Subject: Ducted 2-inch FPV camera quadcopter

Hello,

We build camera drones and sell them ready-made through specialist dealers. Their customers film close to people and furniture and fly through video goggles. We need a four-rotor craft with 2-inch propellers, each ducted all round. We expect to build 2,000 a year.

It carries the video transmitter our pilots already use (44 x 37.8 x 14.4 mm), its two antennas, and its camera, which is 20 mm wide and has two M2 threaded holes on each side, 6 mm apart. Transmitter and camera weigh 46 g. The pilot must be able to set the camera anywhere from level to 35 degrees up with a hand tool. In a head-on bump the frame must touch before the lens does, at any of those angles.

Power comes from the pilot's own four-cell pack: 14.8 V, up to 850 mAh and 105 g, with an XT30 connector, held by a 15 x 1 mm strap. In a hard landing the pack presses on its seat with 10 N.

The craft should weigh 148 g without the pack and be no wider than 170 mm. With the heaviest pack it should pull at least two and a half times its own weight. It must survive a 100 N knock on the nose, and a 20 N sideways knock on a duct without the blades touching. It flies in dry weather only.

Dealers do the repairs. They must be able to change one broken duct, motor or propeller without soldering and without scrapping its neighbours.

We have the usual shop for this trade: machining, sheet work, printing, plastic and rubber moulding, finishing and electronics assembly, with suppliers for motor parts, castings, springs, cable and fasteners.

Regards,
Product manager

The designer's answer:

## What the brief asks of each rotor and arm

At the target mass the craft flies at 148 + 105 = 253 g, or 2.5 N. Two and a half times that is 6.2 N, so each rotor must give 1.55 N.

The pack's 10 N on 105 g is a landing at about 10 g. The worst case is the whole craft coming down on one motor. The other cases are 100 N on the nose and 20 N on a duct's lip.

## Fitting the electronics between four ducts

A 51 mm propeller in a duct with a rolled lip comes to 63 mm outside. Two abreast take 126 mm of the 170 mm allowed.

| Choice | Alternative | Why it loses |
|---|---|---|
| Transmitter above control board | Side by side | About 187 mm wide, even with the ducts nested round their corners |
| | In line | Only the centre, where four circles leave a wide spot, takes the 37.8 mm transmitter; the board would have to be split fore and aft |
| Four separate ducts | One four-ring shroud | One cracked ring scraps all four |
| Pack on top | Pack below | Needs legs taller than the pack |
| Two plates joined by side cages | Round spacers | The camera and lens would need a bracket and bumper of their own |

The motors stand 92.2 mm apart across and 65.2 mm fore and aft, so that the ducts clear the transmitter's corners. That leaves 2.2 mm between front and rear ducts and a 29 mm passage between left and right. At nose and tail the body is 27 mm wide: the 20 mm camera plus two 3.5 mm cages.

The 23 mm between the plates is the stack itself: nut 1.6, grommet 1.3, board 1.2, space for sockets and wires 4.5, transmitter 14.4.

## A frame that takes the knocks

The plates are 3 mm 7075-T6, pocketed from below to skins of 0.8 to 1.4 mm. Carbon laminate would be some grams lighter. I take the metal because an overloaded arm bends where laminate splits.

Each arm is 7.5 mm wide with a channel underneath that narrows toward the body, so the flanges thicken where the bending grows. A 10 g landing on one motor puts 27 N on it. At 25 mm inboard that is 675 N·mm on a section modulus of 6.7 mm³, about 100 MPa against a yield of about 480. The pack's 10 N at mid-span between the cages puts about 152 N·mm on the 6.8 mm³ left beside the top plate's vents, or 22 MPa.

The nose cages are rings that reach 60.9 mm ahead of centre. Shoulders on them bear on the plates' front ends, so a frontal knock does not rely on screws in clearance holes. Treated as a ring, the front band sees 0.318 × 100 N × 13.2 mm = 420 N·mm, about 145 MPa at a notch. Each plate end takes about 50 N, or 13 MPa beside its first screw hole.

## Tilting the camera inside the nose

The lower camera screw is the pivot and the upper one clamps in a curved slot whose ends are the 0 and 35 degree stops. The web they pass through is only 1.4 mm thick, so the 2 mm heads stay inside the cage's 3.5 mm and clear of the ducts. At 35 degrees the camera's rear lower edge dips below the deck, so the bottom plate has a bay there.

## Thrust from a 12 mm stator

For 1.55 N from a ducted 51 mm disc the ideal power is T^1.5 / (2√(ρA)) = 19.3 W. At 50 % efficiency that is 39 W. At about 42,000 rpm the torque is 8.9 mN·m.

The motor is a 1204 outrunner of 5,000 rpm per volt, which gives 1.9 mN·m per ampere. It therefore needs 4.7 A, between its 4 A rating and its 8 A peak, which suits bursts. Two 1.5 x 4 x 2 bearings, 6.9 mm between centres, carry the shaft, and an E-clip takes the thrust.

## Keeping the duct off the blade

A 20 N knock on the lip moves the ring by an estimated 1.3 to 1.6 mm, so at a gap of 1.5 mm the blade could touch. The blade tips therefore run about 1.9 mm from the bore. The wider gap costs some thrust, which the margin of 3.3 times the weight against 2.5 has to cover. Three spokes, up to 5.6 mm deep, hold the ring from a hub under the arm. The ducts are polycarbonate: damp nylon is less than half as stiff, and the gap has little to spare.

A pear-shaped hole in the arm centres and clocks the duct's hub from below and the motor's foot from above. Four screws clamp all three. Their threads carry dry nylon patches, because liquid thread lock cracks polycarbonate.

## Pieces and how they are made

| Piece | Per craft | Material | Process and what it asks |
|---|---|---|---|
| Bottom plate | 1 | 7075-T6 | Routed in one set-up, so every pocket opens downward |
| Top plate | 1 | 7075-T6 | Routed from both sides, for its tie grooves |
| Nose and tail cages | 2 + 2 | 7075-T6 | Milled from plate; cutter reliefs in the shoulders |
| Tail mount | 1 | TPU | Moulded; parts on the centre plane |
| Duct | 4 | PC | Moulded; 2° draft |
| Propeller | 2 of each hand | PA6 | Moulded; 0.6 mm blade edges |
| Motor base, bell cap | 4 + 4 | 6061-T6 | Turned, then milled and tapped |
| Bell ring | 4 | 11SMnPb30 | Turned and nickel-plated; carries the flux |
| Control board | 1 | FR4 | Multilayer, 1.2 mm |

Stators, magnets, shafts, bearings, connectors, buzzer and screws are bought. At 8,000 ducts and 4,000 propellers of each hand a year, moulds suit both.

## Wires that let the lid open

Three wires from each motor lie on the arm under cloth tape and end in a keyed plug on the board. A six-wire harness feeds the transmitter with 10 V. The 18 AWG battery lead rises behind the top plate to the XT30 plug, with a 330 µF capacitor on it.

Four motors at 8 A make 32 A, above the plug's 30 A peak, so the flight controller is set to hold the pack's current to 28 A. That leaves each motor about 6.8 A; 2.2 N of thrust takes 4.7 × 2.2 / 1.55 = 6.7 A. There is no fuse, as is usual on such craft, because a blown one drops it in flight: only pulling the plug ends a short, so after assembly or repair each craft must first be switched on from a current-limited supply.

Harness, antenna coaxes and camera cable have slack to lift the top plate 25 mm, which gives access to the plugs.

## Assembly and repair

1. Build the motors. Hook each duct over its arm, stand the motor on top and drive four screws from below.
2. Build the tail with antennas and buzzer, and the nose with the camera at its tilt. Screw both to the bottom plate.
3. Seat the board and its grommets on four screws fitted beforehand, plug in the motors and tape their wires to the arms.
4. Tie the transmitter under the top plate, connect it, lower the lid and fit eight screws.
5. Check rotation on a current-limited supply, then fit the propellers.

To change a duct, a dealer takes off the propeller, lifts the lid, unplugs that motor, peels the tape off its arm and removes four screws.

## Check against the brief

| Target | Verdict |
|---|---|
| Width 170 mm | Met: 155 mm |
| Mass 148 g | Missed: about 166 g estimated |
| Pack 105 g, 10 N landing | Met: about 22 MPa in the top plate, 100 MPa in an arm; the 15 x 1 mm strap has a 16 x 1.2 mm channel |
| Pull 2.5 times weight | To be tested: 2.2 N a rotor estimated, 3.3 times at 271 g |
| 100 N on the nose | Met on a ring: about 145 MPa against 480. Missed on a flat wall, which the front ducts meet first |
| 20 N on a duct | To be tested: 1.3 to 1.6 mm estimated movement against a 1.9 mm gap |
| Tilt 0 to 35° | Missed: the range is there, but the nose must come off to reach the screws |
| Frame touches before lens | Missed: a post under 20 mm wide passes between the rings and reaches the lens, and at 0° the glass stands 0.1 mm proud of them. Against a flat wall the front ducts touch first |
| Repair without soldering | Met: two screws free a propeller, a duct or motor comes off by the steps above, and the other rotors stay on |
| 2,000 a year | Met by the processes chosen; not costed |

Weak spots, of which I accept only the access:

- **Heat.** At 8 A a winding of about 0.35 Ω loses 22 W. Motors and board bear full power only in bursts. How long a burst may last must be measured at the windings and the board before release.
- **Access.** The rear ducts stand in front of the transmitter's USB port and card slot until the lid is lifted.
- **Front ducts.** They reach 64.1 mm ahead of centre, 3.2 mm beyond the nose, so they and not the rings meet a flat wall until the nose is moved. At 100 N each duct takes 50 N, which by the estimate above moves its lip 3.3 to 4 mm, past the 1.9 mm gap. So the nose must come to stand ahead of the ducts; that knock is then still to be tested.
- **Lens barrel.** At 30° its upper edge stands about 1 mm outside the rings' curve, exposed to a knock from above. The rings of the new nose must cover it.

## Nose and mass still to be settled

The model that follows has neither of these changes. The nose holds up its release; the mass waits for the buyer's answer.

- **Nose.** It must move forward until a key reaches the tilt screws past the front ducts; how far has to be worked out. Its rings and a crossbar below the lens must meet a wall or post before the glass does at every tilt, also when the craft leans forward by that angle; whether the bar then stays out of the picture has still to be checked.
- **Mass.** The metal plates and deep duct spokes are the first places to save. 18 g must go, yet thinner spokes bend more and carbon saves only some grams: would the buyer take about 166 g, plus what the longer nose adds?

design.py (build123d, millimetres) builds the pieces and their assembly, and ends with product, the parts list, where each made piece names the folder of its shop programs. Its other words: bodies: what moves as one, the first standing still; joins: how the copies of a body hold; joints: a tree, each at 0 in the pose drawn; holds_by: the pair that keeps a setting, or hand, or load; flexible: thin and springy; stops: copies that meet at the end of a range; cables: drawn only; order: each copy with the way it comes from, and how far; show: about six seconds of the product at work; in_place: wound, tied or threaded where it sits; carries: the load of its use; yearly: how many are made in a year; spec: the ratings, loads, sizes and flows of such a product; drives: what moves each axis; tools: tool points with their payload; balances: it walks, flies, swims or balances. Part 1 of 2:

FILE: design.py
"""Ducted 2-inch FPV cinewhoop. The nose points to -y, the craft's left is +x."""
import math
from functools import cache

from build123d import *


# Screws, all M2
M2, M2_PITCH, M2_CLEAR = 2, 0.4, 2.2
CAP_HEAD_D, CAP_HEAD_H, CAP_KEY = 3.8, 2, 1.5  # ISO 4762
BUTTON_D, BUTTON_H, SMALL_KEY = 3.5, 1.3, 1.3
THIN_HEAD_D, THIN_HEAD_H = 4, 0.5
NUT_AF, NUT_H = 4, 1.6  # ISO 4032
PLATE_SCREW_L, MOTOR_SCREW_L, BOARD_SCREW_L, PROP_SCREW_L, CAMERA_SCREW_L = 6, 8, 10, 7, 4  # lengths

# Layout
MOTOR_X, MOTOR_Y = 46.1, 32.6  # 113 across the diagonal
ARM_ANGLE = 10
PLATE_T, PLATE_GAP = 3, 23
DUCT_HUB_T, DUCT_SPOTFACE = 3.5, 0.5
BOTTOM_Z = BUTTON_H + DUCT_HUB_T - DUCT_SPOTFACE  # the craft stands on its motor screws
DECK_Z = BOTTOM_Z + PLATE_T
TOP_Z = DECK_Z + PLATE_GAP
MID_Z = DECK_Z + PLATE_GAP / 2
CAGE_X, CAGE_T = 10, 3.5
BODY_X = CAGE_X + CAGE_T
SCREW_X = CAGE_X + CAGE_T / 2
NOSE_SCREWS_Y, TAIL_SCREWS_Y = (-39.5, -34.3), (36.7, 41.8)
TAIL_FOOT_SCREWS_Y = (33.4, 38.5)
# rotor: side in x, side in y, sense seen from above, angle of its propeller screws
ROTORS = {"rear right": (-1, 1, "CCW", 67), "front right": (-1, -1, "CW", 106), "rear left": (1, 1, "CW", 96), "front left": (1, -1, "CCW", 92)}

# Top plate
TOP_FRONT, TOP_REAR, TOP_FRONT_BAY, TOP_REAR_BAY = -43, 44.5, 6.2, 2.8
WAIST_X, WAIST_FRONT, WAIST_REAR, WAIST_RAMP = 12.4, -27.8, 25.2, 1.8
SPINE_X, WINDOW_NEAR, WINDOW_FAR, WINDOW_WIDE, WINDOW_NARROW, WINDOW_R = 2, 15.5, 26.8, 9.8, 5, 1.4
VENT_X, VENT_Y, VENT_W, VENT_L, VENT_R = 4.1, 5, 3.4, 6, 1
REAR_SLOT_Y, REAR_SLOT_L, REAR_SLOT_W = 36.5, 8.6, 3.2
TIE_X, TIE_W, TIE_T, GROOVE_W, GROOVE_DEPTH = 6.3, 2, 0.8, 2.6, 0.9
STRAP_W, STRAP_DEPTH = 16, 1.2  # passes a 15 x 1 battery strap
SKIN, RIB, POCKET_R = 0.8, 0.9, 1.3
TOP_POCKETS = [(0, -31.8, 18.8, 8.2), (0, 30.9, 22.4, 6.2), (0, -11.8, 8.2, 5.6), (0, 11.8, 8.2, 5.6), (-10, 0, 3, 29.2), (10, 0, 3, 29.2)]  # x, y, width, length

# Bottom plate
BOTTOM_FRONT, BOTTOM_REAR, BOTTOM_X = -42.3, 41.3, 17.5
CAMERA_BAY_Y, CAMERA_BAY_R = -37.5, 4.5
ARM_W, ARM_BLEND, PAD_R, LOBE_R, LOBE_AT, LOBE_BLEND = 7.5, 5, 6.5, 3, 5.2, 2
PILOT_D, PILOT_L, PILOT_NOSE_D, PILOT_NOSE_AT, PILOT_EDGE = 5.4, 1, 2.7, 2, 0.3  # a pear-shaped hole centres and clocks motor and duct
MOTOR_PLAY, DUCT_PLAY = 0.04, 0.1  # a side, in that hole
CHANNEL = [(10.5, 5.7), (27, 3.4)]  # along the arm, width: its flanges thicken toward the root
THIN_L, THIN_DEPTH, THIN_R, BOSS_D = 44, 1.6, 6, 4.5  # the floor under the board
FLOOR_POCKETS = [(0, -33.6, 18, 6), (0, 35.5, 18, 9.8)]  # x, y, width, length
FLOOR_WINDOWS = [(0, 0, 21, 18), (0, -18.8, 21, 14.4), (0, 18.8, 21, 14.4)]  # x, y, width, length: for the boot button, the USB plug and cooling air
SIDE_BAY_X, SIDE_BAY_L, SIDE_BAY_EDGE, FLOOR_WINDOW_R = 13, 19, 1.4, 3

# Cages: u runs aft and w up, from the nose ring's centre or from the top plate's rear end
SEAT_W, CAGE_R, FINGER_W, FINGER_RAKE, FINGER_TIP_R = PLATE_GAP / 2, PLATE_GAP / 2 + PLATE_T, 7.8, 1.7, 0.5
CUTTER_R, RIM_WALL, EDGE_BREAK = 0.8, 1.2, 0.4
NOSE_Y, NOSE_FINGER_U = -46.4, 16.2
EYE_U, EYE_R, EYE_STEP_U, EYE_BLEND = -2.5, 9.4, (2.6, 5.2), 4
NOSE_SLOT_U = 0.7
NOTCH_ANGLES, NOTCH_R, NOTCH_WIDE, NOTCH_NARROW, NOTCH_DEPTH = (135, 180, 225), 12.5, 5.4, 2.2, 0.9
WEB_T, WEB_FILLET, WEB_BLEND = 1.4, 1, 2
WEB_FRONT = [(-0.6, 12), (-1.6, 6), (-7.2, 0.9), (-4, -2.6), (-4.2, -12)]
WEB_REAR = [(4.8, -12), (4.8, -4), (7.2, 3.6), (5.3, 6.4), (5.3, 12)]
SPARE_SLOT = ((-3.5, 0.7), (-0.9, 0.7))
TAIL_FINGER_U, TAIL_FOOT_U = -11.1, -14.5  # the foot's length
TAIL_BACK_U, TAIL_BACK_W, TAIL_SHOULDER_R, TAIL_HEEL_U = 8.7, 5.8, 8.7, -1.8
TAIL_BAND, TAIL_EYE_R, TAIL_EYE_W, TAIL_EYE_HEEL_U = 2.7, 4, 3.8, -5
TAIL_WINDOW_U = (2.6, -1.3)  # upper, lower

# Camera, bought: 20 wide, two M2 holes a side
PIVOT_Y, PIVOT_Z, CAMERA_PITCH = -45.8, 16.9, 6
TILT, TILT_RANGE = 30, (0, 35)
CAMERA_H, CAMERA_R, CAMERA_FRONT, CAMERA_BACK, CAMERA_BOSS, CAMERA_THREAD = 20.5, 2.8, 3.7, 9.5, 12.6, 3.2
LENS_FRONT, LENS_ROOT_R, LENS_TIP_R, GLASS_R, LENS_CAP_L = 14.8, 7.6, 6.8, 4.2, 1.4
CASE_SCREW_X, CASE_SCREW_Z, CASE_SCREW_D, CASE_SCREW_SINK = 7.3, 7.8, 2.8, 1.2

# Motor 1204: heights from the face that stands on the arm
MOTOR_H, MOTOR_PCD = 10.5, 9
FOOT_T, FOOT_D, FOOT_W, FOOT_BLEND = 2, 13, 3.8, 1.6
STATOR_D, STATOR_H, STATOR_Z, STATOR_BORE, TEETH = 12, 4, 3.25, 5, 9
YOKE_R, TOOTH_W, SHOE_R, SHOE_ANGLE = 3.2, 1.1, 5.5, 32
COIL_R, COIL_BUILD = (3.5, 5.35), 0.65  # the coils stay 0.6 clear of the screws' tips above and below
SEAT_D, TUBE_D, TUBE_TOP, TUBE_BORE = 6, 4.97, 7.9, 3.2
SHAFT_D, SHAFT_L, SHAFT_TAIL = 1.5, 16, 2.2
FLANGE_D, FLANGE_T = 2.8, 0.3  # the shaft is pressed home against it, which leaves the bell 0.1 of end float
COLLAR_D = 2.03  # knurled, for a bore of the smallest reamer
BEARING_D, BEARING_W, BEARING_FIT, RACE_D = 4, 2, 0.01, 2.3  # 681X ZZ
WASHER_D, WASHER_T, CLIP_D, CLIP_T, CLIP_GROOVE = 2.3, 0.2, 3, 0.3, 1.2  # DIN 6799 1.2
BELL_D, BELL_BORE, BELL_Z, BELL_H, BELL_FIT = 15.8, 14.6, 2.7, 5.4, 0.03
MAGNETS, MAGNET_ANGLE, AIR_GAP, GLUE_LINE = 12, 22.5, 0.2, 0.02
COMB_W, COMB_L = 0.8, 0.8  # the cap's teeth, which space the magnets
CAP_FLOOR, CAP_RECESS_D, CAP_RIM_H, CAP_EDGE, CAP_SEAT_D, CAP_BORE = 8.5, 13.4, 0.9, 0.4, 9.2, 2
CAP_SPOKES, CAP_SPOKE_W, CAP_WINDOW_R, CAP_WINDOW_CORNER = 8, 0.9, 4.4, 0.6
LEAD_IN, BORE_LEAD_IN, BORE_LEAD_ANGLE = 0.2, 0.3, 60
MOTOR_WIRE_D, MOTOR_WIRE_PITCH, MOTOR_LEAD_R, MOTOR_LEAD_Z = 1.2, 1.3, 7, 1.1

# Propeller 51 mm: the blade of the clockwise hand lies along +x
BLADES, PROP_HUB_D, PROP_HUB_H, PROP_SCREW_PITCH, PROP_SCREW_ANGLE, PROP_DRAFT = 4, 9.6, 5, 5, 45, 1
# radius; centre of the leading edge y, z; of the trailing edge y, z; thickness; camber
# The sections' centres lie at one height, so that the blade's pull doesn't bend its root, which flares into the hub
BLADE = [(3.6, -2.1, 3.9, 2.1, 1, 2.8, 0.2), (5.2, -2.4, 4.6, 2.5, 0.7, 2, 0.3), (7, -2.9, 5.4, 3, 0.5, 1.4, 0.3), (10, -3.5, 5.7, 3.4, 0.4, 1, 0.4), (14, -3.6, 5.3, 3.8, 0.7, 0.8, 0.4),
         (18, -3.3, 4.6, 3.4, 1.3, 0.7, 0.4), (21.5, -2.6, 4, 2.5, 2, 0.6, 0.3), (24, -1.7, 3.6, 1.5, 2.5, 0.6, 0.1), (25.5, -0.6, 3.3, 0.4, 3, 0.6, 0)]
BLADE_EDGE = 0.6  # the thinnest wall that nylon fills
AEROFOIL = [(0.12, 0.85), (0.35, 1), (0.7, 0.75)]  # share of the chord, share of the thickness
GATE_R, GATE_ANGLE, GATE_POCKET_D, GATE_POCKET_DEPTH, GATE_POCKET_DRAFT = 3.4, 45, 1.6, 0.7, 10  # the gate's vestige, 0.5 at most, stays clear of the bell

# Duct: heights from the arm's underside; the arm comes in along +x
DUCT_R, DUCT_BORE_R, DUCT_WALL, DUCT_TOP, DUCT_LIP_T, DUCT_LOW, DUCT_THROAT = 31.5, 27.3, 1.3, 19.5, 1.9, 11.4, 15.8
LIP_R, DUCT_HUB_R, DUCT_DRAFT, SPOTFACE_D, HUB_BORE = 0.6, 7.5, 2, 4, 2.5
SPOKES, SPOKE_EDGE = 3, 1
# radius, height of the centre, width, depth: deepest at the knee, where a knock on the lip bends it most, and flaring into the hub
SPOKE = [(5.5, -1.75, 8, 3.2), (8, -1.7, 6.4, 3.4), (11, -0.3, 4.6, 5.2), (15, 1.8, 3.8, 5.6), (20, 4.4, 3.3, 5), (25.3, 6.8, 3.4, 3.8)]
BAR_IN_R, BAR_OUT_R, BAR_LOW, BAR_TOP, BAR_ROUND = 24.1, 27, 4.6, 9, 1.4
STIRRUP_ANGLE, STIRRUP_SLOT_ANGLE, STIRRUP_BLEND, STIRRUP_HEEL = 45, 27, 2.5, 2.2

# Control board, soft-mounted
BOARD_W, BOARD_T, BOARD_R, BOARD_PITCH, BOARD_HOLE = 33, 1.2, 1.5, 26.5, 3
GROMMET_D, GROMMET_FLANGE = 4.6, 1.3
BOARD_Z = DECK_Z + NUT_H + GROMMET_FLANGE
WING_W, WING_L, WING_R = 27, 56, 1  # its ends carry the motors' bridges and sockets
BATTERY_PAD_X, BATTERY_PAD_Y, BATTERY_HOLE = 2, 25.5, 2.1
MOTOR_SOCKET_AT, HARNESS_SOCKET_AT, BUZZER_SOCKET_AT = (9, 21.8), (11, 7.2), (3.3, 10)
LOCK_PITCH, LOCK_W, LOCK_H, LOCK_MOUTH, LOCK_BACK, LOCK_DEPTH = 2, 10, 2, 4.2, 3.4, 5  # Molex Pico-Lock 2.0, 3 ways
LOCK_PLUG_W, LOCK_PLUG_H, LOCK_PLUG_OUT = 7.6, 1.4, 1.5
TRAY_PITCH, TRAY_MOUTH, TRAY_BACK, TRAY_H, TRAY_WALL, TRAY_FLOOR = 1.2, 2.5, 2, 1.4, 0.5, 0.25  # Molex Pico-EZmate, mated from above
TRAY_PLUG_H, HARNESS_WAYS, BUZZER_WAYS = 1.3, 6, 2

# Video unit, bought: 44 x 37.8 x 14.4
UNIT_X, UNIT_Y, UNIT_H, UNIT_R, UNIT_EDGE, UNIT_PANEL = 18.3, 20.8, 14.4, 5.3, 0.8, 0.6
FIN_X, FIN_L, FIN_T, RIB_PITCH, RIB_W, RIB_Y = 12, 2.4, 1, 2.3, 1.1, (-14.5, 15)
LUG_Y, LUG_SCREW, COVER_T = -14, (14.8, -16.8), 1.1
CARD_SLOT, USB_SLOT = (5.2, -0.9, 12, 1.5), (10.5, 1, 9, 3.3)  # y, z, length, height: microSD, USB-C
CARD_PANEL, USB_PANEL, CARD_DIMPLE = (6.5, 0.6, 17, 6.4), (10, 0.6, 11, 6.4), (13.1, -0.9, 1.6, 2.2)
UNIT_HOLES = [(5.2, 2.3, 1.6), (13.4, 2.3, 1.3)]  # y, z, diameter: link button, lamp
PORT_DEPTH, PLUG_GRIP = 3, 0.02
UNIT_Z = TOP_Z - UNIT_H / 2
MMCX_X, MMCX_Z, MMCX_D, MMCX_L, MMCX_PIN_D = 10.5, -1.5, 3.4, 4.5, 2.4
HARNESS_W, HARNESS_H, HARNESS_L, HARNESS_Z, HARNESS_PITCH, SIGNAL_WIRE_D = 8.75, 3.4, 2.7, -2, 1.25, 0.8  # JST GHR-06V-S
COAX_D, CAMERA_CABLE_D = 1.2, 1.6
LID_LIFT = 25  # what the slack of all four leads allows, to reach plugs, ports and board
BIGHT_Y, BIGHT_Z = -4.5, 14.4  # slack of the harness
COAX_TURN, COAX_FLOOR, COAX_X, COAX_LEAD = (39.5, 18.3, 21.6), 10.4, 3.5, 1.6  # slack of a coax: y, the heights at which its turn begins and ends
LOOP_X, LOOP_Y, LOOP_Z, LOOP_H = 12.5, -28.3, 21.5, 7.5  # slack of the camera's cable, for the tilt and to lift the lid

# Tail mount and antennas
MOUNT_FRONT_Y, MOUNT_PLUG_X, MOUNT_PLAY, MOUNT_DRAFT = 32, 12, 0.1, 1
ROOM_X, ROOM_W, ROOM_R, ROOM_BACK, CHEEK_X, CHEEK_W = 7.5, 9.6, 1.5, 2.3, 10.2, 6
LEAD_MOUTH_X, LEAD_SLOT_X, LEAD_SLOT_Y = 4.5, 2.1, (41, 47.5)  # the slot pinches the battery lead
ANTENNA_ROOT, ANTENNA_YAW, ANTENNA_PITCH = (2.8, 48.5, 19.7), 23, 26
STEM_D, STEM_L, ANTENNA_D, ANTENNA_L, ANTENNA_SEAM = 2.6, 23.5, 13.5, 13.2, 4.4
ANTENNA_NECKS = [(5, 1.4), (7.5, 1.8)]  # diameter, length
SOCKET_X, SOCKET_H, SOCKET_L, SOCKET_BORE, SOCKET_GAP = 8.2, 5.6, 7.5, 2.4, 1.6
SLIT_W, SLIT_Z = 1.1, 21
HORN_ROOT, HORN_PITCH, HORN_D, HORN_L = (0, 50, 25.5), 42, 6, 8.5
KEYHOLE = [(42, 24.4), (45.4, 22.6), (44, 18.6), (40.6, 20.2)]  # y, z: passes an MMCX plug
BUZZER_D, BUZZER_H, BUZZER_Y, BUZZER_Z, BUZZER_PITCH, BUZZER_GRIP, BUZZER_LIP = 9, 4.2, 43, 20, 4, 0.15, 0.3

# Battery lead
LEAD_D, LEAD_BEND = 2.3, 7
CAN_D, CAN_L, CAN_AT, CAN_YAW, CAN_PITCH = 10, 12.5, (-1.3, 50.7, 48.4), -10, 30
PLUG_W, PLUG_T, PLUG_L, PLUG_PINS, PLUG_PIN_D, PLUG_CUP_L = 10.2, 5.2, 12.5, 5, 2, 3  # XT30 male
PLUG_AT, PLUG_YAW, PLUG_PITCH, PLUG_ROLL = (-3.7, 73, 56.8), -4, 43, 20
SHRINK_T, POLE_SLEEVE_FROM, LEG_D, SLEEVED_LEG_D, VENT_SCORES = 0.25, 7, 0.6, 0.9, (0, 45, 135, 180)
TAPE_FROM, TAPE_L, TAPE_T = 12, 10, 0.3

SEAM = 0.2  # width and depth of a cover's seam

LOW = (Align.CENTER, Align.CENTER, Align.MIN)
HIGH = (Align.CENTER, Align.CENTER, Align.MAX)
SIDES = (1, -1)


def polar(r, angle):
    return r * math.cos(math.radians(angle)), r * math.sin(math.radians(angle))


def aimed(origin, yaw, pitch, roll=0):
    """A plane whose normal points aft, yawed toward +x and pitched up."""
    way = Vector(*polar(math.cos(math.radians(pitch)), 90 - yaw), math.sin(math.radians(pitch)))
    across = Vector(*polar(1, -yaw), 0).rotate(Axis((0, 0, 0), way), -roll)
    return Plane(origin, across, way)


def arm_place(sx, sy):
    """At a motor's axis, with +x along the arm toward the body."""
    return Pos(sx * MOTOR_X, sy * MOTOR_Y) * Rot(0, 0, (0 if sx < 0 else 180) + sx * sy * ARM_ANGLE)


def near(shapes, *spots):
    return [min(shapes, key=lambda s: (s.center() - Vector(spot)).length) for spot in spots]


def cutter_reach(sketch, radius):
    """What a cutter of that radius clears of a pocket."""
    with BuildSketch() as reach:
        add(sketch)
        offset(amount=-radius, kind=Kind.INTERSECTION)
        offset(amount=radius)
    return reach.sketch


def pear(d, nose_d, length, start=0):
    """Two circles on the x axis and their tangents."""
    lean = math.degrees(math.acos((d - nose_d) / 2 / length))
    with BuildSketch() as shape:
        with BuildLine():
            back = CenterArc((start, 0), d / 2, lean, 360 - 2 * lean)
            nose = CenterArc((start + length, 0), nose_d / 2, -lean, 2 * lean)
            Line(back @ 1, nose @ 0)
            Line(nose @ 1, back @ 0)
        make_face()
    return shape.sketch


def pilot(play=0):
    return pear(PILOT_D - 2 * play, PILOT_NOSE_D - 2 * play, PILOT_NOSE_AT)


def pilot_peg(play, way):
    with BuildPart() as peg:
        extrude(pilot(play), PILOT_L, dir=(0, 0, way))
        chamfer(peg.edges().group_by(Axis.Z)[-1 if way > 0 else 0], PILOT_EDGE)
    return peg.part


MOTOR_HOLES = [polar(MOTOR_PCD / 2, 45 + 90 * k) for k in range(4)]
BOARD_HOLES = [(sx * BOARD_PITCH / 2, sy * BOARD_PITCH / 2) for sx in SIDES for sy in SIDES]
TOP_HOLES = [(sx * SCREW_X, y) for sx in SIDES for y in NOSE_SCREWS_Y + TAIL_SCREWS_Y]
FOOT_HOLES = [(sx * SCREW_X, y) for sx in SIDES for y in NOSE_SCREWS_Y + TAIL_FOOT_SCREWS_Y]
ARMS = [arm_place(sx, sy) for sx, sy, *_ in ROTORS.values()]
ARM_HOLES = [tuple((arm * Pos(hole)).position)[:2] for arm in ARMS for hole in MOTOR_HOLES]
MOTOR_AXES = [(sx * MOTOR_X, sy * MOTOR_Y) for sx, sy, *_ in ROTORS.values()]
PROP_HOLES = [(s * PROP_SCREW_PITCH / 2, 0) for s in SIDES]


# Plates

def top_outline():
    with BuildSketch() as outline:
        with BuildLine():
            Polyline((CAGE_X, TOP_FRONT), (BODY_X, TOP_FRONT), (BODY_X, WAIST_FRONT - WAIST_RAMP), (WAIST_X, WAIST_FRONT),
                     (WAIST_X, WAIST_REAR), (BODY_X, WAIST_REAR + WAIST_RAMP), (BODY_X, TOP_REAR), (CAGE_X, TOP_REAR))
            mirror(about=Plane.YZ)
            ThreePointArc((CAGE_X, TOP_FRONT), (0, TOP_FRONT + TOP_FRONT_BAY), (-CAGE_X, TOP_FRONT))
            ThreePointArc((CAGE_X, TOP_REAR), (0, TOP_REAR - TOP_REAR_BAY), (-CAGE_X, TOP_REAR))
        make_face()
        fillet(outline.vertices().filter_by(lambda v: TOP_FRONT + 1 < v.Y < TOP_REAR - 1), 2)
    return outline.sketch


def top_windows():
    with BuildSketch() as windows:
        Polygon((SPINE_X, WINDOW_NEAR), (WINDOW_WIDE, WINDOW_NEAR), (WINDOW_NARROW, WINDOW_FAR), (SPINE_X, WINDOW_FAR), align=None)
        fillet(windows.vertices(), WINDOW_R)
        with Locations((VENT_X, VENT_Y)):
            RectangleRounded(VENT_W, VENT_L, VENT_R)
        mirror(about=Plane.YZ)
        mirror(about=Plane.XZ)
        with Locations((0, REAR_SLOT_Y)):
            RectangleRounded(REAR_SLOT_L, REAR_SLOT_W, WINDOW_R)
    return windows.sketch


def panels(rows, radius):
    with BuildSketch() as sketch:
        for x, y, width, length in rows:
            with Locations((x, y)):
                RectangleRounded(width, length, radius)
    return sketch.sketch


def top_pockets():
    with BuildSketch() as beside_window:
        rim = WAIST_X - RIB
        slope = (WINDOW_WIDE - WINDOW_NARROW) / (WINDOW_FAR - WINDOW_NEAR)
        Polygon((rim, WINDOW_FAR - (rim - WINDOW_NARROW - RIB) / slope), (rim, WINDOW_FAR), (WINDOW_NARROW + RIB, WINDOW_FAR), align=None)
        fillet(beside_window.vertices(), POCKET_R)
        mirror(about=Plane.YZ)
        mirror(about=Plane.XZ)
    return beside_window.sketch + panels(TOP_POCKETS, POCKET_R)


def make_top_plate():
    with BuildPart() as plate:
        extrude(top_outline(), PLATE_T)
        extrude(top_windows(), PLATE_T, dir=(0, 0, 1), mode=Mode.SUBTRACT)
        with Locations(*[(sx * TIE_X, 0, PLATE_T) for sx in SIDES]):  # the ties lie flush under the battery
            Box(GROOVE_W, 2 * (WINDOW_NEAR + WINDOW_R), GROOVE_DEPTH, align=HIGH, mode=Mode.SUBTRACT)
        Box(2 * BODY_X, STRAP_W, STRAP_DEPTH, align=LOW, mode=Mode.SUBTRACT)  # the battery strap passes above the video unit
        extrude(top_pockets(), PLATE_T - SKIN, dir=(0, 0, 1), mode=Mode.SUBTRACT)
        with Locations(*TOP_HOLES):
            Hole(M2_CLEAR / 2)
    return plate.part


def bottom_outline():
    with BuildSketch() as outline:
        with Locations((0, (BOTTOM_FRONT + BOTTOM_REAR) / 2)):
            Rectangle(2 * BODY_X, BOTTOM_REAR - BOTTOM_FRONT)
        root_y = MOTOR_Y - (MOTOR_X - BOTTOM_X) * math.tan(math.radians(ARM_ANGLE))
        Rectangle(2 * BOTTOM_X, 2 * root_y)
        for sx, sy, *_ in ROTORS.values():
            with Locations(arm_place(sx, sy)):
                Rectangle(MOTOR_X - CAGE_X, ARM_W, align=(Align.MIN, Align.CENTER))
                Circle(PAD_R)
                with PolarLocations(LOBE_AT, 4, 45):
                    Circle(LOBE_R)
        fillet(outline.vertices().filter_by(lambda v: abs(v.X) < BOTTOM_X + 1 and BOTTOM_FRONT + 1 < v.Y < BOTTOM_REAR - 1), ARM_BLEND)
        offset(amount=LOBE_BLEND, kind=Kind.INTERSECTION)
        offset(amount=-LOBE_BLEND)
        with Locations((0, CAMERA_BAY_Y)):
            RectangleRounded(2 * CAGE_X, 4 * CAMERA_BAY_R, CAMERA_BAY_R, align=(Align.CENTER, Align.MAX), mode=Mode.SUBTRACT)
        with PolarLocations(SIDE_BAY_X, 2):
            RectangleRounded(SIDE_BAY_L, SIDE_BAY_L, FLOOR_WINDOW_R, align=(Align.MIN, Align.CENTER), mode=Mode.SUBTRACT)
        fillet(near(outline.vertices(), *[(sx * BOTTOM_X, sy * SIDE_BAY_L / 2) for sx in SIDES for sy in SIDES]), SIDE_BAY_EDGE)
    return outline.sketch


def bottom_pockets():
    (start, wide), (end, narrow) = CHANNEL
    with BuildSketch() as pockets:
        add(panels(FLOOR_POCKETS, POCKET_R))
        with Locations(*ARMS):
            add(pear(wide, narrow, end - start, start))
    return pockets.sketch


def thin_floor():
    with BuildSketch() as floor:
        RectangleRounded(2 * (BOTTOM_X + THIN_R), THIN_L, THIN_R)
        with Locations(*BOARD_HOLES):
            Circle(BOSS_D / 2, mode=Mode.SUBTRACT)
    return floor.sketch


def pilot_holes():
    with BuildSketch() as holes:
        with Locations(*ARMS):
            add(pilot())
    return holes.sketch


def make_bottom_plate():
    with BuildPart() as plate:
        extrude(bottom_outline(), PLATE_T)
        extrude(panels(FLOOR_WINDOWS, FLOOR_WINDOW_R), PLATE_T, mode=Mode.SUBTRACT)
        extrude(bottom_pockets(), PLATE_T - SKIN, dir=(0, 0, 1), mode=Mode.SUBTRACT)
        extrude(thin_floor(), THIN_DEPTH, mode=Mode.SUBTRACT)
        with Locations(*FOOT_HOLES, *BOARD_HOLES, *ARM_HOLES):
            Hole(M2_CLEAR / 2)
        extrude(pilot_holes(), PLATE_T, dir=(0, 0, 1), mode=Mode.SUBTRACT)
    return plate.part


# Cages: the left one has its inner face on z = 0 and its outer face up

NOSE_STEPS = (TOP_FRONT - NOSE_Y, BOTTOM_FRONT - NOSE_Y)
NOSE_TAPS = [(y - NOSE_Y, side) for y in NOSE_SCREWS_Y for side in SIDES]
TAIL_STEPS = (0, BOTTOM_REAR - TOP_REAR)
TAIL_TAPS = [(y - TOP_REAR, 1) for y in TAIL_SCREWS_Y] + [(y - TOP_REAR, -1) for y in TAIL_FOOT_SCREWS_Y]
PIVOT = (PIVOT_Y - NOSE_Y, PIVOT_Z - MID_Z)


def seat_reliefs(steps, way):
    """Cutter reliefs that let the plates' square ends into the cage's steps."""
    reach = CUTTER_R * 0.68
    with BuildSketch() as reliefs:
        with Locations(*[(u + way * reach, side * (SEAT_W + reach)) for u, side in zip(steps, SIDES)]):
            Circle(CUTTER_R)
    return reliefs.sketch


def tapped_holes(taps):
    with BuildPart() as holes:
        for u, side in taps:
            with Locations(Plane((u, side * SEAT_W, CAGE_T / 2), z_dir=(0, side, 0))):
                Cylinder(M2 / 2, SEAT_W - FINGER_W + 0.5, align=HIGH)
    return holes.part


def nose_eye():
    """The opening inside the nose ring, run out aft past the fingers."""
    with BuildSketch() as eye:
        with BuildLine():
            FilletPolyline((EYE_U, EYE_R), (EYE_STEP_U[0], EYE_R), (EYE_STEP_U[1], FINGER_W), (NOSE_FINGER_U, FINGER_W), radius=EYE_BLEND)
            mirror(about=Plane.XZ)
            CenterArc((EYE_U, 0), EYE_R, 90, 180)
            CenterArc((NOSE_FINGER_U, 0), FINGER_W, -90, 180)
        make_face()
    return eye.sketch


def nose_blank():
    with BuildSketch() as blank:
        with BuildLine():
            CenterArc((0, 0), CAGE_R, 90, 180)
            for step, s in zip(NOSE_STEPS, SIDES):
                Polyline((0, s * CAGE_R), (step, s * CAGE_R), (step, s * SEAT_W), (NOSE_FINGER_U, s * SEAT_W), (NOSE_FINGER_U - FINGER_RAKE, s * FINGER_W), (NOSE_FINGER_U - FINGER_RAKE, 0))
        make_face()
        fillet(blank.vertices().group_by(Axis.X)[-1], FINGER_TIP_R)
        add(seat_reliefs(NOSE_STEPS, 1), mode=Mode.SUBTRACT)
    return blank.sketch


def web_openings():
    """What is open ahead of and behind the camera web."""
    with BuildSketch() as openings:
        for edge, far in ((WEB_FRONT, -2 * CAGE_R), (WEB_REAR, 2 * CAGE_R)):
            with BuildSketch(mode=Mode.PRIVATE) as opening:
                with BuildLine():
                    FilletPolyline(*edge, radius=WEB_BLEND)
                    Polyline(edge[-1], (far, edge[-1][1]), (far, edge[0][1]), edge[0])
                make_face()
                add(nose_eye(), mode=Mode.INTERSECT)
            add(cutter_reach(opening.sketch, WINDOW_R))
    return openings.sketch


def nose_slots():
    inset = RIM_WALL + CUTTER_R
    with BuildSketch() as slots:
        Circle(CAGE_R - inset)
        with Locations((EYE_U, 0)):
            Circle(EYE_R + inset, mode=Mode.SUBTRACT)
            Rectangle(2 * CAGE_R, 2 * (EYE_R + inset), align=(Align.MIN, Align.CENTER), mode=Mode.SUBTRACT)
        with Locations((NOSE_SLOT_U - CUTTER_R, 0)):
            Rectangle(CAGE_R, CAGE_R, align=(Align.MAX, Align.MIN), mode=Mode.INTERSECT)
        offset(amount=CUTTER_R)
        mirror(about=Plane.XZ)
    return slots.sketch


def camera_slots():
    with BuildSketch() as slots:
        with BuildLine(mode=Mode.PRIVATE) as swing:
            CenterArc(PIVOT, CAMERA_PITCH, 90 - TILT_RANGE[1], TILT_RANGE[1] - TILT_RANGE[0])
        SlotArc(swing.edge(), M2_CLEAR)
        with Locations((Vector(SPARE_SLOT[0]) + Vector(SPARE_SLOT[1])) / 2):
            SlotCenterToCenter(SPARE_SLOT[1][0] - SPARE_SLOT[0][0], M2_CLEAR)
    return slots.sketch


def nose_notches():
    with BuildSketch() as notch:
        far = CAGE_R + 2
        Polygon((NOTCH_R, -NOTCH_NARROW / 2), (far, -NOTCH_WIDE / 2), (far, NOTCH_WIDE / 2), (NOTCH_R, NOTCH_NARROW / 2), align=None)
        fillet(notch.vertices(), CUTTER_R)
    with BuildSketch() as notches:
        for angle in NOTCH_ANGLES:
            add(notch.sketch, rotation=angle)
    return notches.sketch


@cache
def make_nose_cage_left():
    with BuildPart() as recess:
        extrude(Pos(0, 0, WEB_T) * nose_eye(), CAGE_T, dir=(0, 0, 1))
        fillet(recess.edges().group_by(Axis.Z)[0], WEB_FILLET)
    with BuildPart() as cage:
        extrude(nose_blank(), CAGE_T, dir=(0, 0, 1))
        bumper = cage.edges().group_by(Axis.Z)[-1].filter_by(lambda e: e.center().X < 0 or abs(e.center().Y) > CAGE_R - 0.1)
        chamfer(bumper, EDGE_BREAK)
        for openings in (web_openings(), nose_slots(), camera_slots()):
            extrude(openings, CAGE_T, dir=(0, 0, 1), mode=Mode.SUBTRACT)
        add(recess.part, mode=Mode.SUBTRACT)
        extrude(Pos(0, 0, CAGE_T) * nose_notches(), NOTCH_DEPTH, dir=(0, 0, -1), mode=Mode.SUBTRACT)
        with Locations(PIVOT):
            Hole(M2_CLEAR / 2)
        add(tapped_holes(NOSE_TAPS), mode=Mode.SUBTRACT)
    return cage.part


def make_nose_cage_right():
    with BuildPart() as cage:
        add(make_nose_cage_left())
        mirror(about=Plane.XY, mode=Mode.REPLACE)
    return cage.part


def tail_back(inset=0):
    """The tail's outer curve, closed ahead of the fingers."""
    with BuildSketch() as back:
        with BuildLine():
            shoulder = CenterArc((TAIL_BACK_U - TAIL_SHOULDER_R, TAIL_BACK_W), TAIL_SHOULDER_R, 90, -90)
            heel = TangentArc(shoulder @ 1, (TAIL_HEEL_U, -CAGE_R), tangent=(0, -1))
            Polyline(heel @ 1, (-2 * CAGE_R, -CAGE_R), (-2 * CAGE_R, CAGE_R), shoulder @ 0)
        make_face()
        if inset:
            offset(amount=-inset)
    return back.sketch


def tail_eye(grow=0):
    with BuildSketch() as eye:
        with BuildLine():
            corner = CenterArc((TAIL_BACK_U - TAIL_BAND - TAIL_EYE_R, TAIL_EYE_W), TAIL_EYE_R, 90, -90)
            sweep_r = TAIL_BACK_U - TAIL_BAND - TAIL_EYE_HEEL_U
            heel = CenterArc((TAIL_EYE_HEEL_U, sweep_r - FINGER_W), sweep_r, 0, -90)
            Line(corner @ 1, heel @ 0)
            Polyline(heel @ 1, (-2 * CAGE_R, -FINGER_W), (-2 * CAGE_R, FINGER_W), corner @ 0)
        make_face()
        if grow:
            offset(amount=grow)
    return eye.sketch


def tail_outline():
    with BuildSketch() as outline:
        add(tail_back())
        add(tail_eye(), mode=Mode.SUBTRACT)
        for step, tip, s in zip(TAIL_STEPS, (TAIL_FINGER_U, TAIL_FOOT_U), SIDES):
            ahead = [(step, s * 2 * CAGE_R), (step, s * SEAT_W), (tip, s * SEAT_W), (tip + FINGER_RAKE, s * FINGER_W), (tip, 0), (-3 * CAGE_R, 0), (-3 * CAGE_R, s * 2 * CAGE_R)]
            Polygon(*ahead[::-s], align=None, mode=Mode.SUBTRACT)
        fillet(near(outline.vertices(), (TAIL_FINGER_U, SEAT_W), (TAIL_FOOT_U, -SEAT_W)), FINGER_TIP_R)
        add(seat_reliefs(TAIL_STEPS, -1), mode=Mode.SUBTRACT)
    return outline.sketch


def tail_windows():
    with BuildSketch() as windows:
        for u, s in zip(TAIL_WINDOW_U, SIDES):
            with BuildSketch(mode=Mode.PRIVATE) as band:
                add(tail_back(RIM_WALL - 0.2))
                add(tail_eye(RIM_WALL - 0.2), mode=Mode.SUBTRACT)
                with Locations((u, s * (SEAT_W + 0.5))):
                    Rectangle(CAGE_R, 2 * FINGER_W - 4, align=(Align.MIN, Align.CENTER), mode=Mode.INTERSECT)
            add(cutter_reach(band.sketch, CUTTER_R))
    return windows.sketch


@cache
def make_tail_cage_left():
    with BuildPart() as cage:
        extrude(tail_outline(), CAGE_T, dir=(0, 0, 1))
        extrude(tail_windows(), CAGE_T, dir=(0, 0, 1), mode=Mode.SUBTRACT)
        add(tapped_holes(TAIL_TAPS), mode=Mode.SUBTRACT)
    return cage.part


def make_tail_cage_right():
    with BuildPart() as cage:
        add(make_tail_cage_left())
        mirror(about=Plane.XY, mode=Mode.REPLACE)
    return cage.part


# Tail mount: its origin lies at the top plate's rear end, midway between the plates

MOUNT_AT = Vector(0, TOP_REAR, MID_Z)


def antenna_plane(sx):
    x, y, z = ANTENNA_ROOT
    return aimed((sx * x, y, z), sx * ANTENNA_YAW, ANTENNA_PITCH)


def socket_plane(sx):
    """The mouth of an antenna's socket in the mount."""
    stem = antenna_plane(sx)
    return Plane(stem.origin - MOUNT_AT, stem.x_dir, stem.z_dir).offset(SOCKET_L)


HORN = aimed(Vector(HORN_ROOT) - MOUNT_AT, 0, HORN_PITCH)
MOUNT_FRONT = MOUNT_FRONT_Y - TOP_REAR


def mount_room():
    """The hollow for coax and battery lead, open to the front, and the slot that the lead rises through."""
    with BuildPart() as room:
        with BuildSketch(Plane.XZ.offset(-MOUNT_FRONT)):
            RectangleRounded(2 * ROOM_X, 2 * ROOM_W, ROOM_R)
        extrude(amount=-2 * CAGE_R, taper=MOUNT_DRAFT)
        extrude(Plane.YZ * tail_back(ROOM_BACK), CAGE_X, both=True, mode=Mode.INTERSECT)
        with BuildPart() as cheek:  # hollows the right side; the left one seats the buzzer
            with BuildSketch(Plane.XZ.offset(-MOUNT_FRONT)):
                RectangleRounded(CHEEK_X, 2 * CHEEK_W, ROOM_R, align=(Align.MAX, Align.CENTER))
            extrude(amount=-2 * CAGE_R, taper=MOUNT_DRAFT)
            extrude(Plane.YZ * tail_eye(-ROOM_R), MOUNT_PLUG_X, both=True, mode=Mode.INTERSECT)
        with BuildSketch() as slot:
            throat, end = [y - TOP_REAR for y in LEAD_SLOT_Y]
            flank = [(LEAD_MOUTH_X, MOUNT_FRONT), (LEAD_SLOT_X + (end - throat) * math.tan(math.radians(MOUNT_DRAFT)), throat), (LEAD_SLOT_X, end)]
            Polygon(*flank, *[(-x, y) for x, y in flank[::-1]], align=None)
            fillet(slot.vertices().group_by(Axis.Y)[-1], LEAD_SLOT_X - 0.3)
        extrude(amount=2 * CAGE_R)
    return room.part


def make_tail_mount():
    root, way = antenna_plane(1).origin - MOUNT_AT, antenna_plane(1).z_dir
    side = Plane((0, root.Y, root.Z), (0, way.Y, way.Z), (1, 0, 0))  # x runs along the antennas, as seen from the side
    with BuildPart() as ridge:
        with BuildSketch(side):
            RectangleRounded(SOCKET_L + 0.3, SOCKET_H, 1.2, align=(Align.MIN, Align.CENTER))
        extrude(amount=SOCKET_X, both=True, taper=MOUNT_DRAFT)
        for sx in SIDES:
            split(bisect_by=socket_plane(sx), keep=Keep.BOTTOM)
    with BuildSketch(Plane.YZ) as section:
        add(tail_back(2 * MOUNT_PLAY))
        for step, s in zip(TAIL_STEPS, SIDES):
            seat, brow = s * (SEAT_W - MOUNT_PLAY), step + 2 * PLATE_T
            Polygon(*[(step, seat), (step + 1.2, seat + s * 1.4), (brow, seat + s * 1.4), (brow, 2 * seat), (-3 * CAGE_R, 2 * seat), (-3 * CAGE_R, seat)][::s], align=None, mode=Mode.SUBTRACT)
    with BuildPart() as seat:  # grips the buzzer, and closes over its edge
        Cylinder(BUZZER_D / 2 - BUZZER_GRIP, BUZZER_H, align=HIGH)
        chamfer(seat.edges().group_by(Axis.Z)[-1], BUZZER_LIP)
    with BuildPart() as mount:
        extrude(section.sketch, CAGE_X, both=True, taper=MOUNT_DRAFT)
        extrude(Plane.YZ * tail_eye(-MOUNT_PLAY), MOUNT_PLUG_X, both=True)  # plugs into both cages
        split(bisect_by=Plane((0, MOUNT_FRONT, 0), z_dir=(0, 1, 0)))
        add(ridge.part)
        with Locations(HORN):
            Cylinder(HORN_D / 2, HORN_L, align=LOW)
        add(mount_room(), mode=Mode.SUBTRACT)
        for sx in SIDES:  # an antenna's plug goes in by the hole in the side, its coax slides aft along the slit, and its stem snaps into the socket
            mouth = socket_plane(sx)
            with Locations(mouth):
                Cylinder(SOCKET_BORE / 2, SOCKET_L, align=HIGH, mode=Mode.SUBTRACT)
            with BuildSketch(Plane(mouth.origin, mouth.z_dir, mouth.z_dir.cross(side.y_dir))):
                with Locations((1, 0)):
                    Rectangle(SOCKET_L - 1, SOCKET_GAP, align=(Align.MAX, Align.CENTER))
            extrude(amount=CAGE_X, dir=(sx, 0, 0), mode=Mode.SUBTRACT)
            with Locations((sx * (MOUNT_PLUG_X + ROOM_X - 2) / 2, BUZZER_Y - TOP_REAR, SLIT_Z - MID_Z)):
                Box(MOUNT_PLUG_X - ROOM_X + 2, TOP_REAR + TAIL_BACK_U - ROOM_BACK - BUZZER_Y, SLIT_W, align=(Align.CENTER, Align.MIN, Align.CENTER), mode=Mode.SUBTRACT)
        with Locations(Plane((MOUNT_PLUG_X, BUZZER_Y - TOP_REAR, BUZZER_Z - MID_Z), z_dir=(1, 0, 0))):
            add(seat.part, mode=Mode.SUBTRACT)
            Cylinder(BUZZER_D / 2 - 1.2, MOUNT_PLUG_X - ROOM_X + 1, align=HIGH, mode=Mode.SUBTRACT)
        with BuildSketch(Plane.YZ.offset(-MOUNT_PLUG_X)) as keyhole:
            Polygon(*[(y - TOP_REAR, z - MID_Z) for y, z in KEYHOLE[::-1]], align=None)
            fillet(keyhole.vertices(), 0.6)
        extrude(amount=MOUNT_PLUG_X - ROOM_X + 1, taper=MOUNT_DRAFT, mode=Mode.SUBTRACT)
    return mount.part


# Duct

BAR_MID = (BAR_LOW + BAR_TOP) / 2
THROAT_R = DUCT_BORE_R + 0.2
FLARE_R = DUCT_TOP - DUCT_THROAT
BAR_ROOT_R = DUCT_BORE_R - 0.15


def ring_profile():
    """Section of the lipped ring, carried down to the stirrups' bars."""
    with BuildSketch(Plane.XZ) as profile:
        with BuildLine():
            flare = RadiusArc((THROAT_R, DUCT_THROAT), (DUCT_R - LIP_R, DUCT_TOP), FLARE_R + 0.5)
            lip = RadiusArc(flare @ 1, (DUCT_R, DUCT_TOP - LIP_R), LIP_R)
            Polyline(lip @ 1, (DUCT_R, DUCT_TOP - DUCT_LIP_T), (DUCT_R - 1, DUCT_TOP - DUCT_LIP_T))
            under = RadiusArc((THROAT_R + DUCT_WALL + 0.1, DUCT_THROAT), (DUCT_R - 1, DUCT_TOP - DUCT_LIP_T), 2)
            Line(under @ 0, (DUCT_BORE_R + DUCT_WALL, DUCT_LOW))
            FilletPolyline((DUCT_BORE_R + DUCT_WALL, DUCT_LOW), (DUCT_BORE_R + 0.8, BAR_LOW), (BAR_IN_R + 0.2, BAR_LOW), (BAR_IN_R, BAR_MID), radius=BAR_ROUND)
            FilletPolyline((BAR_IN_R, BAR_MID), (BAR_IN_R + 0.2, BAR_TOP), (BAR_ROOT_R, BAR_TOP), radius=BAR_ROUND)
            Polyline((BAR_ROOT_R, BAR_TOP), (DUCT_BORE_R, DUCT_LOW), (THROAT_R, DUCT_THROAT))
        make_face()
    return profile.sketch

def arch(angle, heel=0):
    """A drafted opening under the ring, so many degrees wide, along +x; heel rounds the stirrups beside it."""
    half, lean = DUCT_BORE_R * math.sin(math.radians(angle / 2)), DUCT_LOW * math.tan(math.radians(DUCT_DRAFT))
    sill = BAR_LOW - 0.3
    side = [(half + lean + 2 * heel, 0), *([(half + lean + 2 * heel, sill), (half + lean, sill)] if heel else []), (half, DUCT_LOW + 0.1)]
    with BuildPart() as opening:
        with BuildSketch(Plane.YZ.offset(DUCT_R / 3)) as face:
            Polygon(*side, *[(-y, z) for y, z in side[::-1]], align=None)
            if heel:
                fillet(near(face.vertices(), (half, sill), (-half, sill)), heel)
            fillet(face.vertices().group_by(Axis.Y)[-1], STIRRUP_BLEND)
        extrude(amount=DUCT_R)
    return opening.part


@cache
def make_duct():
    with BuildPart() as slot:
        add(arch(STIRRUP_SLOT_ANGLE))
        Cone(BAR_OUT_R - 0.45, BAR_OUT_R + 0.2, DUCT_LOW + 1, align=LOW, rotation=(0, 0, 180), mode=Mode.SUBTRACT)
    with BuildPart() as spoke:
        for r, z, width, depth in SPOKE:
            with BuildSketch(Plane((r, 0, z), (0, 1, 0), (1, 0, 0))) as section:
                crown = width / 2 - depth * math.tan(math.radians(DUCT_DRAFT))
                flank = [(crown, -depth / 2), (width / 2, 0), (crown, depth / 2)]
                Polygon(*flank, *[(-y, -w) for y, w in flank], align=None)
                fillet(section.vertices().filter_by(lambda v: abs(v.Y) > 1), SPOKE_EDGE)
        loft()
    with BuildPart() as duct:
        revolve(ring_profile(), Axis.Z)
        with PolarLocations(0, SPOKES):
            add(arch(360 / SPOKES - STIRRUP_ANGLE, STIRRUP_HEEL), mode=Mode.SUBTRACT)
        with PolarLocations(0, SPOKES, 180):
            add(slot.part, mode=Mode.SUBTRACT)
            add(spoke.part)
        with BuildSketch(Plane.XZ):
            lean = DUCT_HUB_T * math.tan(math.radians(DUCT_DRAFT))
            Polygon((0, -DUCT_HUB_T), (DUCT_HUB_R - lean, -DUCT_HUB_T), (DUCT_HUB_R, -DUCT_HUB_T / 2), (DUCT_HUB_R - lean, 0), (0, 0), align=None)
        revolve(axis=Axis.Z)
        add(pilot_peg(DUCT_PLAY, 1))
        with Locations((0, 0, -DUCT_HUB_T)):
            Cone(HUB_BORE / 2 + lean, HUB_BORE / 2, DUCT_HUB_T + PILOT_L, align=LOW, mode=Mode.SUBTRACT)
        with Locations(*[(x, y, -DUCT_HUB_T) for x, y in MOTOR_HOLES]):
            Cylinder(M2_CLEAR / 2, DUCT_HUB_T, align=LOW, mode=Mode.SUBTRACT)
            Cylinder(SPOTFACE_D / 2, DUCT_SPOTFACE, align=LOW, mode=Mode.SUBTRACT)
    return duct.part


# Propellers: the screw holes lie on x and y

def blade_points(row, hand):
    """Leading edge, crown and trailing edge of a blade section's mean line."""
    r, lead_y, lead_z, trail_y, trail_z, _, camber = row
    lead, trail = Vector(r, hand * lead_y, lead_z), Vector(r, hand * trail_y, trail_z)
    return lead, (lead + trail) / 2 + Vector(0, 0, camber), trail


def blade_section(row, hand):
    lead, crown, trail = blade_points(row, hand)
    mean = Edge.make_spline([lead, crown, trail])
    stations = [(0, BLADE_EDGE), *[(at, max(share * row[5], BLADE_EDGE)) for at, share in AEROFOIL], (1, BLADE_EDGE)]
    back, face = [[mean @ at + Vector(side * hand, 0, 0).cross(mean % at) * thickness / 2 for at, thickness in stations] for side in SIDES]
    with BuildLine() as section:
        Spline(*back)
        ThreePointArc(back[-1], trail + (mean % 1) * BLADE_EDGE / 2, face[-1])
        Spline(*face[::-1])
        ThreePointArc(face[0], lead - (mean % 0) * BLADE_EDGE / 2, back[0])
    return Face(section.wire())


def propeller(hand):
    sections = [blade_section(row, hand) for row in BLADE]
    with BuildPart() as blade:
        loft(sections)
    with BuildPart() as prop:
        with BuildSketch():
            Circle(PROP_HUB_D / 2)
        extrude(amount=PROP_HUB_H, taper=PROP_DRAFT)
        with PolarLocations(0, BLADES, -hand * PROP_SCREW_ANGLE):
            add(blade.part)
        with Locations(Plane.XY.rotated((180, 0, 0))):  # a push fit on the 1.5 shaft
            CounterSinkHole(SHAFT_D / 2, SHAFT_D / 2 + LEAD_IN, counter_sink_angle=60)
        with PolarLocations(PROP_SCREW_PITCH / 2, 4):  # either pair takes the screws
            Cone(M2_CLEAR / 2, M2_CLEAR / 2 + PROP_HUB_H * math.tan(math.radians(PROP_DRAFT)), PROP_HUB_H, align=LOW, mode=Mode.SUBTRACT)
        with BuildSketch():  # the gate is sunk in one pocket, and the opposite one keeps the balance
            with PolarLocations(GATE_R, 2, GATE_ANGLE):
                Circle(GATE_POCKET_D / 2)
        extrude(amount=GATE_POCKET_DEPTH, taper=GATE_POCKET_DRAFT, mode=Mode.SUBTRACT)
    return prop.part


def make_propeller_cw():
    return propeller(1)


def make_propeller_ccw():
    return propeller(-1)


# Motor: every piece but the bearings, washers and clip has the motor's own origin

BEARINGS_Z = (-PILOT_L, TUBE_TOP - BEARING_W)
CLIP_Z = -PILOT_L - WASHER_T - CLIP_T


def foot_outline():
    with BuildSketch() as foot:
        SlotOverall(FOOT_D, FOOT_W, 45)
        SlotOverall(FOOT_D, FOOT_W, -45)
        fillet(foot.vertices().sort_by_distance((0, 0, 0))[:4], FOOT_BLEND)
    return foot.sketch


def make_motor_base():
    with BuildPart() as base:
        extrude(foot_outline(), FOOT_T)
        Cylinder(SEAT_D / 2, STATOR_Z, align=LOW)
        Cylinder(TUBE_D / 2, TUBE_TOP, align=LOW)
        add(pilot_peg(MOTOR_PLAY, -1))
        Hole(TUBE_BORE / 2)
        with Locations(*[(0, 0, z) for z in BEARINGS_Z]):
            Cylinder((BEARING_D - BEARING_FIT) / 2, BEARING_W, align=LOW, mode=Mode.SUBTRACT)
        mouths = base.edges().filter_by(GeomType.CIRCLE).filter_by(lambda e: abs(2 * e.radius - BEARING_D) < 0.1).group_by(Axis.Z)
        chamfer(mouths[0] + mouths[-1] + base.edges().group_by(Axis.Z)[-1].sort_by(SortBy.RADIUS)[-1:], LEAD_IN / 2)
        with Locations(*MOTOR_HOLES):
            Hole(M2 / 2)
    return base.part


def cap_windows():
    with BuildSketch() as windows:
        Circle(CAP_RECESS_D / 2)
        Circle(CAP_WINDOW_R, mode=Mode.SUBTRACT)
        with PolarLocations(CAP_RECESS_D / 2, CAP_SPOKES):
            Rectangle(CAP_RECESS_D / 2, CAP_SPOKE_W, mode=Mode.SUBTRACT)
        fillet(windows.vertices(), CAP_WINDOW_CORNER)
    return windows.sketch


def comb_gaps():
    with BuildSketch() as gaps:
        Circle(BELL_D / 2 + 1)
        Circle(CAP_RECESS_D / 2 - 1.2, mode=Mode.SUBTRACT)
        with PolarLocations(BELL_D / 2, MAGNETS, (MAGNET_ANGLE + 360 / MAGNETS) / 2):
            Rectangle(BELL_D / 2, COMB_W, mode=Mode.SUBTRACT)
    return gaps.sketch


BELL_TOP = BELL_Z + BELL_H
CAP_Z = STATOR_Z + STATOR_H
SPIGOT_R = (BELL_BORE + BELL_FIT) / 2
COMB_Z = CAP_Z - COMB_L
CAP_PROFILE = [(SPIGOT_R - LEAD_IN, COMB_Z), (SPIGOT_R, COMB_Z + LEAD_IN), (SPIGOT_R, BELL_TOP), (BELL_D / 2, BELL_TOP), (BELL_D / 2, BELL_TOP + CAP_RIM_H - CAP_EDGE),
               (BELL_D / 2 - CAP_EDGE, BELL_TOP + CAP_RIM_H), (CAP_SEAT_D / 2, MOTOR_H)]


def make_bell_cap():
    with BuildPart() as cap:
        with BuildSketch(Plane.XZ):
            mouth = CAP_BORE / 2 + BORE_LEAD_IN * math.tan(math.radians(BORE_LEAD_ANGLE / 2))
            Polygon(*CAP_PROFILE, (CAP_BORE / 2, MOTOR_H), (CAP_BORE / 2, CAP_FLOOR + BORE_LEAD_IN), (mouth, CAP_FLOOR), (CAP_RECESS_D / 2, CAP_FLOOR), (CAP_RECESS_D / 2, COMB_Z), align=None)
        revolve(axis=Axis.Z)
        extrude(cap_windows(), MOTOR_H, mode=Mode.SUBTRACT)
        extrude(comb_gaps(), CAP_Z, mode=Mode.SUBTRACT)
        with Locations(*PROP_HOLES):
            Hole(M2 / 2)
    return cap.part


def make_bell_ring():
    with BuildPart() as ring:
        with Locations((0, 0, BELL_Z)):
            Cylinder(BELL_D / 2, BELL_H, align=LOW)
        Hole(BELL_BORE / 2)
        chamfer(ring.edges().group_by(Axis.Z)[-1].sort_by(SortBy.RADIUS)[0], LEAD_IN / 2)
    return ring.part


def make_magnet():
    inner = STATOR_D / 2 + AIR_GAP
    with BuildPart() as magnet:
        with BuildSketch(Plane.XZ):
            with Locations((inner, STATOR_Z)):
                Rectangle(BELL_BORE / 2 - GLUE_LINE - inner, STATOR_H, align=Align.MIN)
        revolve(axis=Axis.Z, revolution_arc=MAGNET_ANGLE)
    return magnet.part


def make_reverse_magnet():
    return make_magnet()


def make_stator_core():
    with BuildPart() as core:
        with BuildSketch(Plane.XY.offset(STATOR_Z)):
            Circle(STATOR_D / 2)
            Circle(SHOE_R, mode=Mode.SUBTRACT)
            with PolarLocations(SHOE_R, TEETH, 180 / TEETH):
                Rectangle(2, SHOE_R * math.radians(360 / TEETH - SHOE_ANGLE), mode=Mode.SUBTRACT)
            with PolarLocations((YOKE_R + SHOE_R) / 2, TEETH):
                Rectangle(SHOE_R - YOKE_R + 0.4, TOOTH_W)
            Circle(YOKE_R)
            Circle(STATOR_BORE / 2, mode=Mode.SUBTRACT)
        extrude(amount=STATOR_H)
    return core.part


MOTOR_LEADS_Y = (-MOTOR_WIRE_PITCH, 0, MOTOR_WIRE_PITCH)


def make_stator_winding():
    with BuildPart() as coil:
        with BuildSketch(Plane((COIL_R[0], 0, STATOR_Z + STATOR_H / 2), (0, 1, 0), (1, 0, 0))):
            RectangleRounded(TOOTH_W + 2 * COIL_BUILD, STATOR_H + 2 * COIL_BUILD, COIL_BUILD)
            Rectangle(TOOTH_W, STATOR_H, mode=Mode.SUBTRACT)
        extrude(amount=COIL_R[1] - COIL_R[0])
    link_r, drop_r, link_z = COIL_R[1] - 0.5, COIL_R[1] - 0.25, STATOR_Z - COIL_BUILD + 0.25
    with BuildPart() as winding:
        with Locations((0, 0, link_z)):  # the links between the coils
            Cylinder(link_r + 0.3, 0.4)
            Cylinder(link_r - 0.4, 0.4, mode=Mode.SUBTRACT)
        with PolarLocations(0, TEETH):
            add(coil.part)
        for y in MOTOR_LEADS_Y:  # the three phase ends
            with Locations((drop_r, y, link_z)):
                Box(0.6, 0.6, link_z - MOTOR_LEAD_Z + 0.3, align=HIGH)
            with Locations((drop_r, y, MOTOR_LEAD_Z)):
                Box(MOTOR_LEAD_R - drop_r, 0.6, 0.6, align=(Align.MIN, Align.CENTER, Align.CENTER))
    return winding.part


def make_motor_shaft():
    with BuildPart() as shaft:
        with Locations((0, 0, -SHAFT_TAIL)):
            Cylinder(SHAFT_D / 2, SHAFT_L, align=LOW)
        chamfer(shaft.edges().filter_by(GeomType.CIRCLE), LEAD_IN)
        with Locations((0, 0, CAP_FLOOR)):
            Cylinder(COLLAR_D / 2, MOTOR_H - CAP_FLOOR, align=LOW)
            chamfer(shaft.edges().filter_by(GeomType.CIRCLE).group_by(SortBy.RADIUS)[-1].sort_by(Axis.Z)[-1], LEAD_IN)
            Cylinder(FLANGE_D / 2, FLANGE_T, align=HIGH)
        with BuildSketch(Plane.XY.offset(CLIP_Z)):
            Circle(SHAFT_D)
            Circle(CLIP_GROOVE / 2, mode=Mode.SUBTRACT)
        extrude(amount=CLIP_T + 0.05, mode=Mode.SUBTRACT)
    return shaft.part


def plain_ring(outside, bore, height):
    with BuildPart() as ring:
        Cylinder(outside / 2, height, align=LOW)
        Hole(bore / 2)
    return ring.part


def make_bearing_outer():
    return plain_ring(BEARING_D, RACE_D + 0.1, BEARING_W)


def make_bearing_inner():
    return plain_ring(RACE_D, SHAFT_D, BEARING_W)


def make_shaft_washer():
    return plain_ring(WASHER_D, SHAFT_D + 0.05, WASHER_T)


def make_shaft_clip():
    with BuildPart() as clip:
        with BuildSketch():
            Circle(CLIP_D / 2)
            Circle(CLIP_GROOVE / 2, mode=Mode.SUBTRACT)
            Polygon((0, -0.5), (CLIP_D / 2, -0.6), (CLIP_D / 2, 0.6), (0, 0.5), align=None, mode=Mode.SUBTRACT)
        extrude(amount=CLIP_T)
    return clip.part


# Control board and its mounts

BATTERY_PADS = [(pole * BATTERY_PAD_X, BATTERY_PAD_Y) for pole in SIDES]
# x, y and turn of each socket; its wires leave toward its own -y
MOTOR_SOCKETS = [(sx * MOTOR_SOCKET_AT[0], sy * MOTOR_SOCKET_AT[1], sx * 90) for sx, sy, *_ in ROTORS.values()]
HARNESS_SOCKET, BUZZER_SOCKET = (*HARNESS_SOCKET_AT, 0), (*BUZZER_SOCKET_AT, 180)


def board_outline():
    with BuildSketch() as outline:
        RectangleRounded(BOARD_W, BOARD_W, BOARD_R)
        Rectangle(WING_W, WING_L)
        fillet(outline.vertices().filter_by(lambda v: abs(abs(v.X) - WING_W / 2) < 0.1), WING_R)
    return outline.sketch


def make_control_board():
    with BuildPart() as board:
        extrude(board_outline(), BOARD_T)
        with Locations(*BOARD_HOLES):
            Hole(BOARD_HOLE / 2)
        with Locations(*BATTERY_PADS):
            Hole(BATTERY_HOLE / 2)
    return board.part


def make_grommet():
    with BuildPart() as grommet:
        with Locations((0, 0, -GROMMET_FLANGE), (0, 0, BOARD_T)):
            Cylinder(GROMMET_D / 2, GROMMET_FLANGE, align=LOW)
        fillet(grommet.edges().filter_by(GeomType.CIRCLE), 0.3)
        Cylinder(BOARD_HOLE / 2, BOARD_T, align=LOW)
        Hole(M2 / 2 + 0.05)
    return grommet.part


def lock_tongue(grip=0):
    """The part of a motor's plug that enters its socket; the rib on one side keys it."""
    with BuildPart() as tongue:
        with BuildSketch(Plane.XZ.offset(LOCK_MOUTH)):
            with Locations((0, LOCK_H / 2)):
                Rectangle(LOCK_PLUG_W - grip, LOCK_PLUG_H - grip)
                Rectangle(LOCK_PLUG_W / 2 + 0.6, LOCK_PLUG_H / 2, align=(Align.MIN, Align.CENTER))
        extrude(amount=-LOCK_DEPTH)
    return tongue.part


def make_motor_socket():
    with BuildPart() as socket:
        with Locations((0, (LOCK_BACK - LOCK_MOUTH) / 2)):
            Box(LOCK_W, LOCK_BACK + LOCK_MOUTH, LOCK_H, align=LOW)
        add(lock_tongue(PLUG_GRIP), mode=Mode.SUBTRACT)
    return socket.part


def make_motor_plug():
    with BuildPart() as plug:
        add(lock_tongue())
        chamfer(plug.edges().group_by(Axis.Y)[-1].filter_by(Axis.Z).sort_by(Axis.X)[0], 0.3)
        with Locations((0, -LOCK_MOUTH - LOCK_PLUG_OUT / 2, LOCK_H / 2)):  # grip
            Box(LOCK_W - 1, LOCK_PLUG_OUT, LOCK_H - 0.3)
    return plug.part


def tray_inlay(ways, grip=0):
    """A plug that is laid into its socket from above; the clipped corner keys it."""
    with BuildPart() as inlay:
        with BuildSketch(Plane.XY.offset(TRAY_FLOOR)) as plan:
            with Locations((0, (TRAY_BACK - TRAY_MOUTH) / 2)):
                Rectangle(ways * TRAY_PITCH + 0.8 - grip, TRAY_MOUTH + TRAY_BACK - 2 * TRAY_WALL - grip)
            chamfer(plan.vertices().group_by(Axis.Y)[-1].sort_by(Axis.X)[0], 0.6)
        extrude(amount=TRAY_PLUG_H)
    return inlay.part
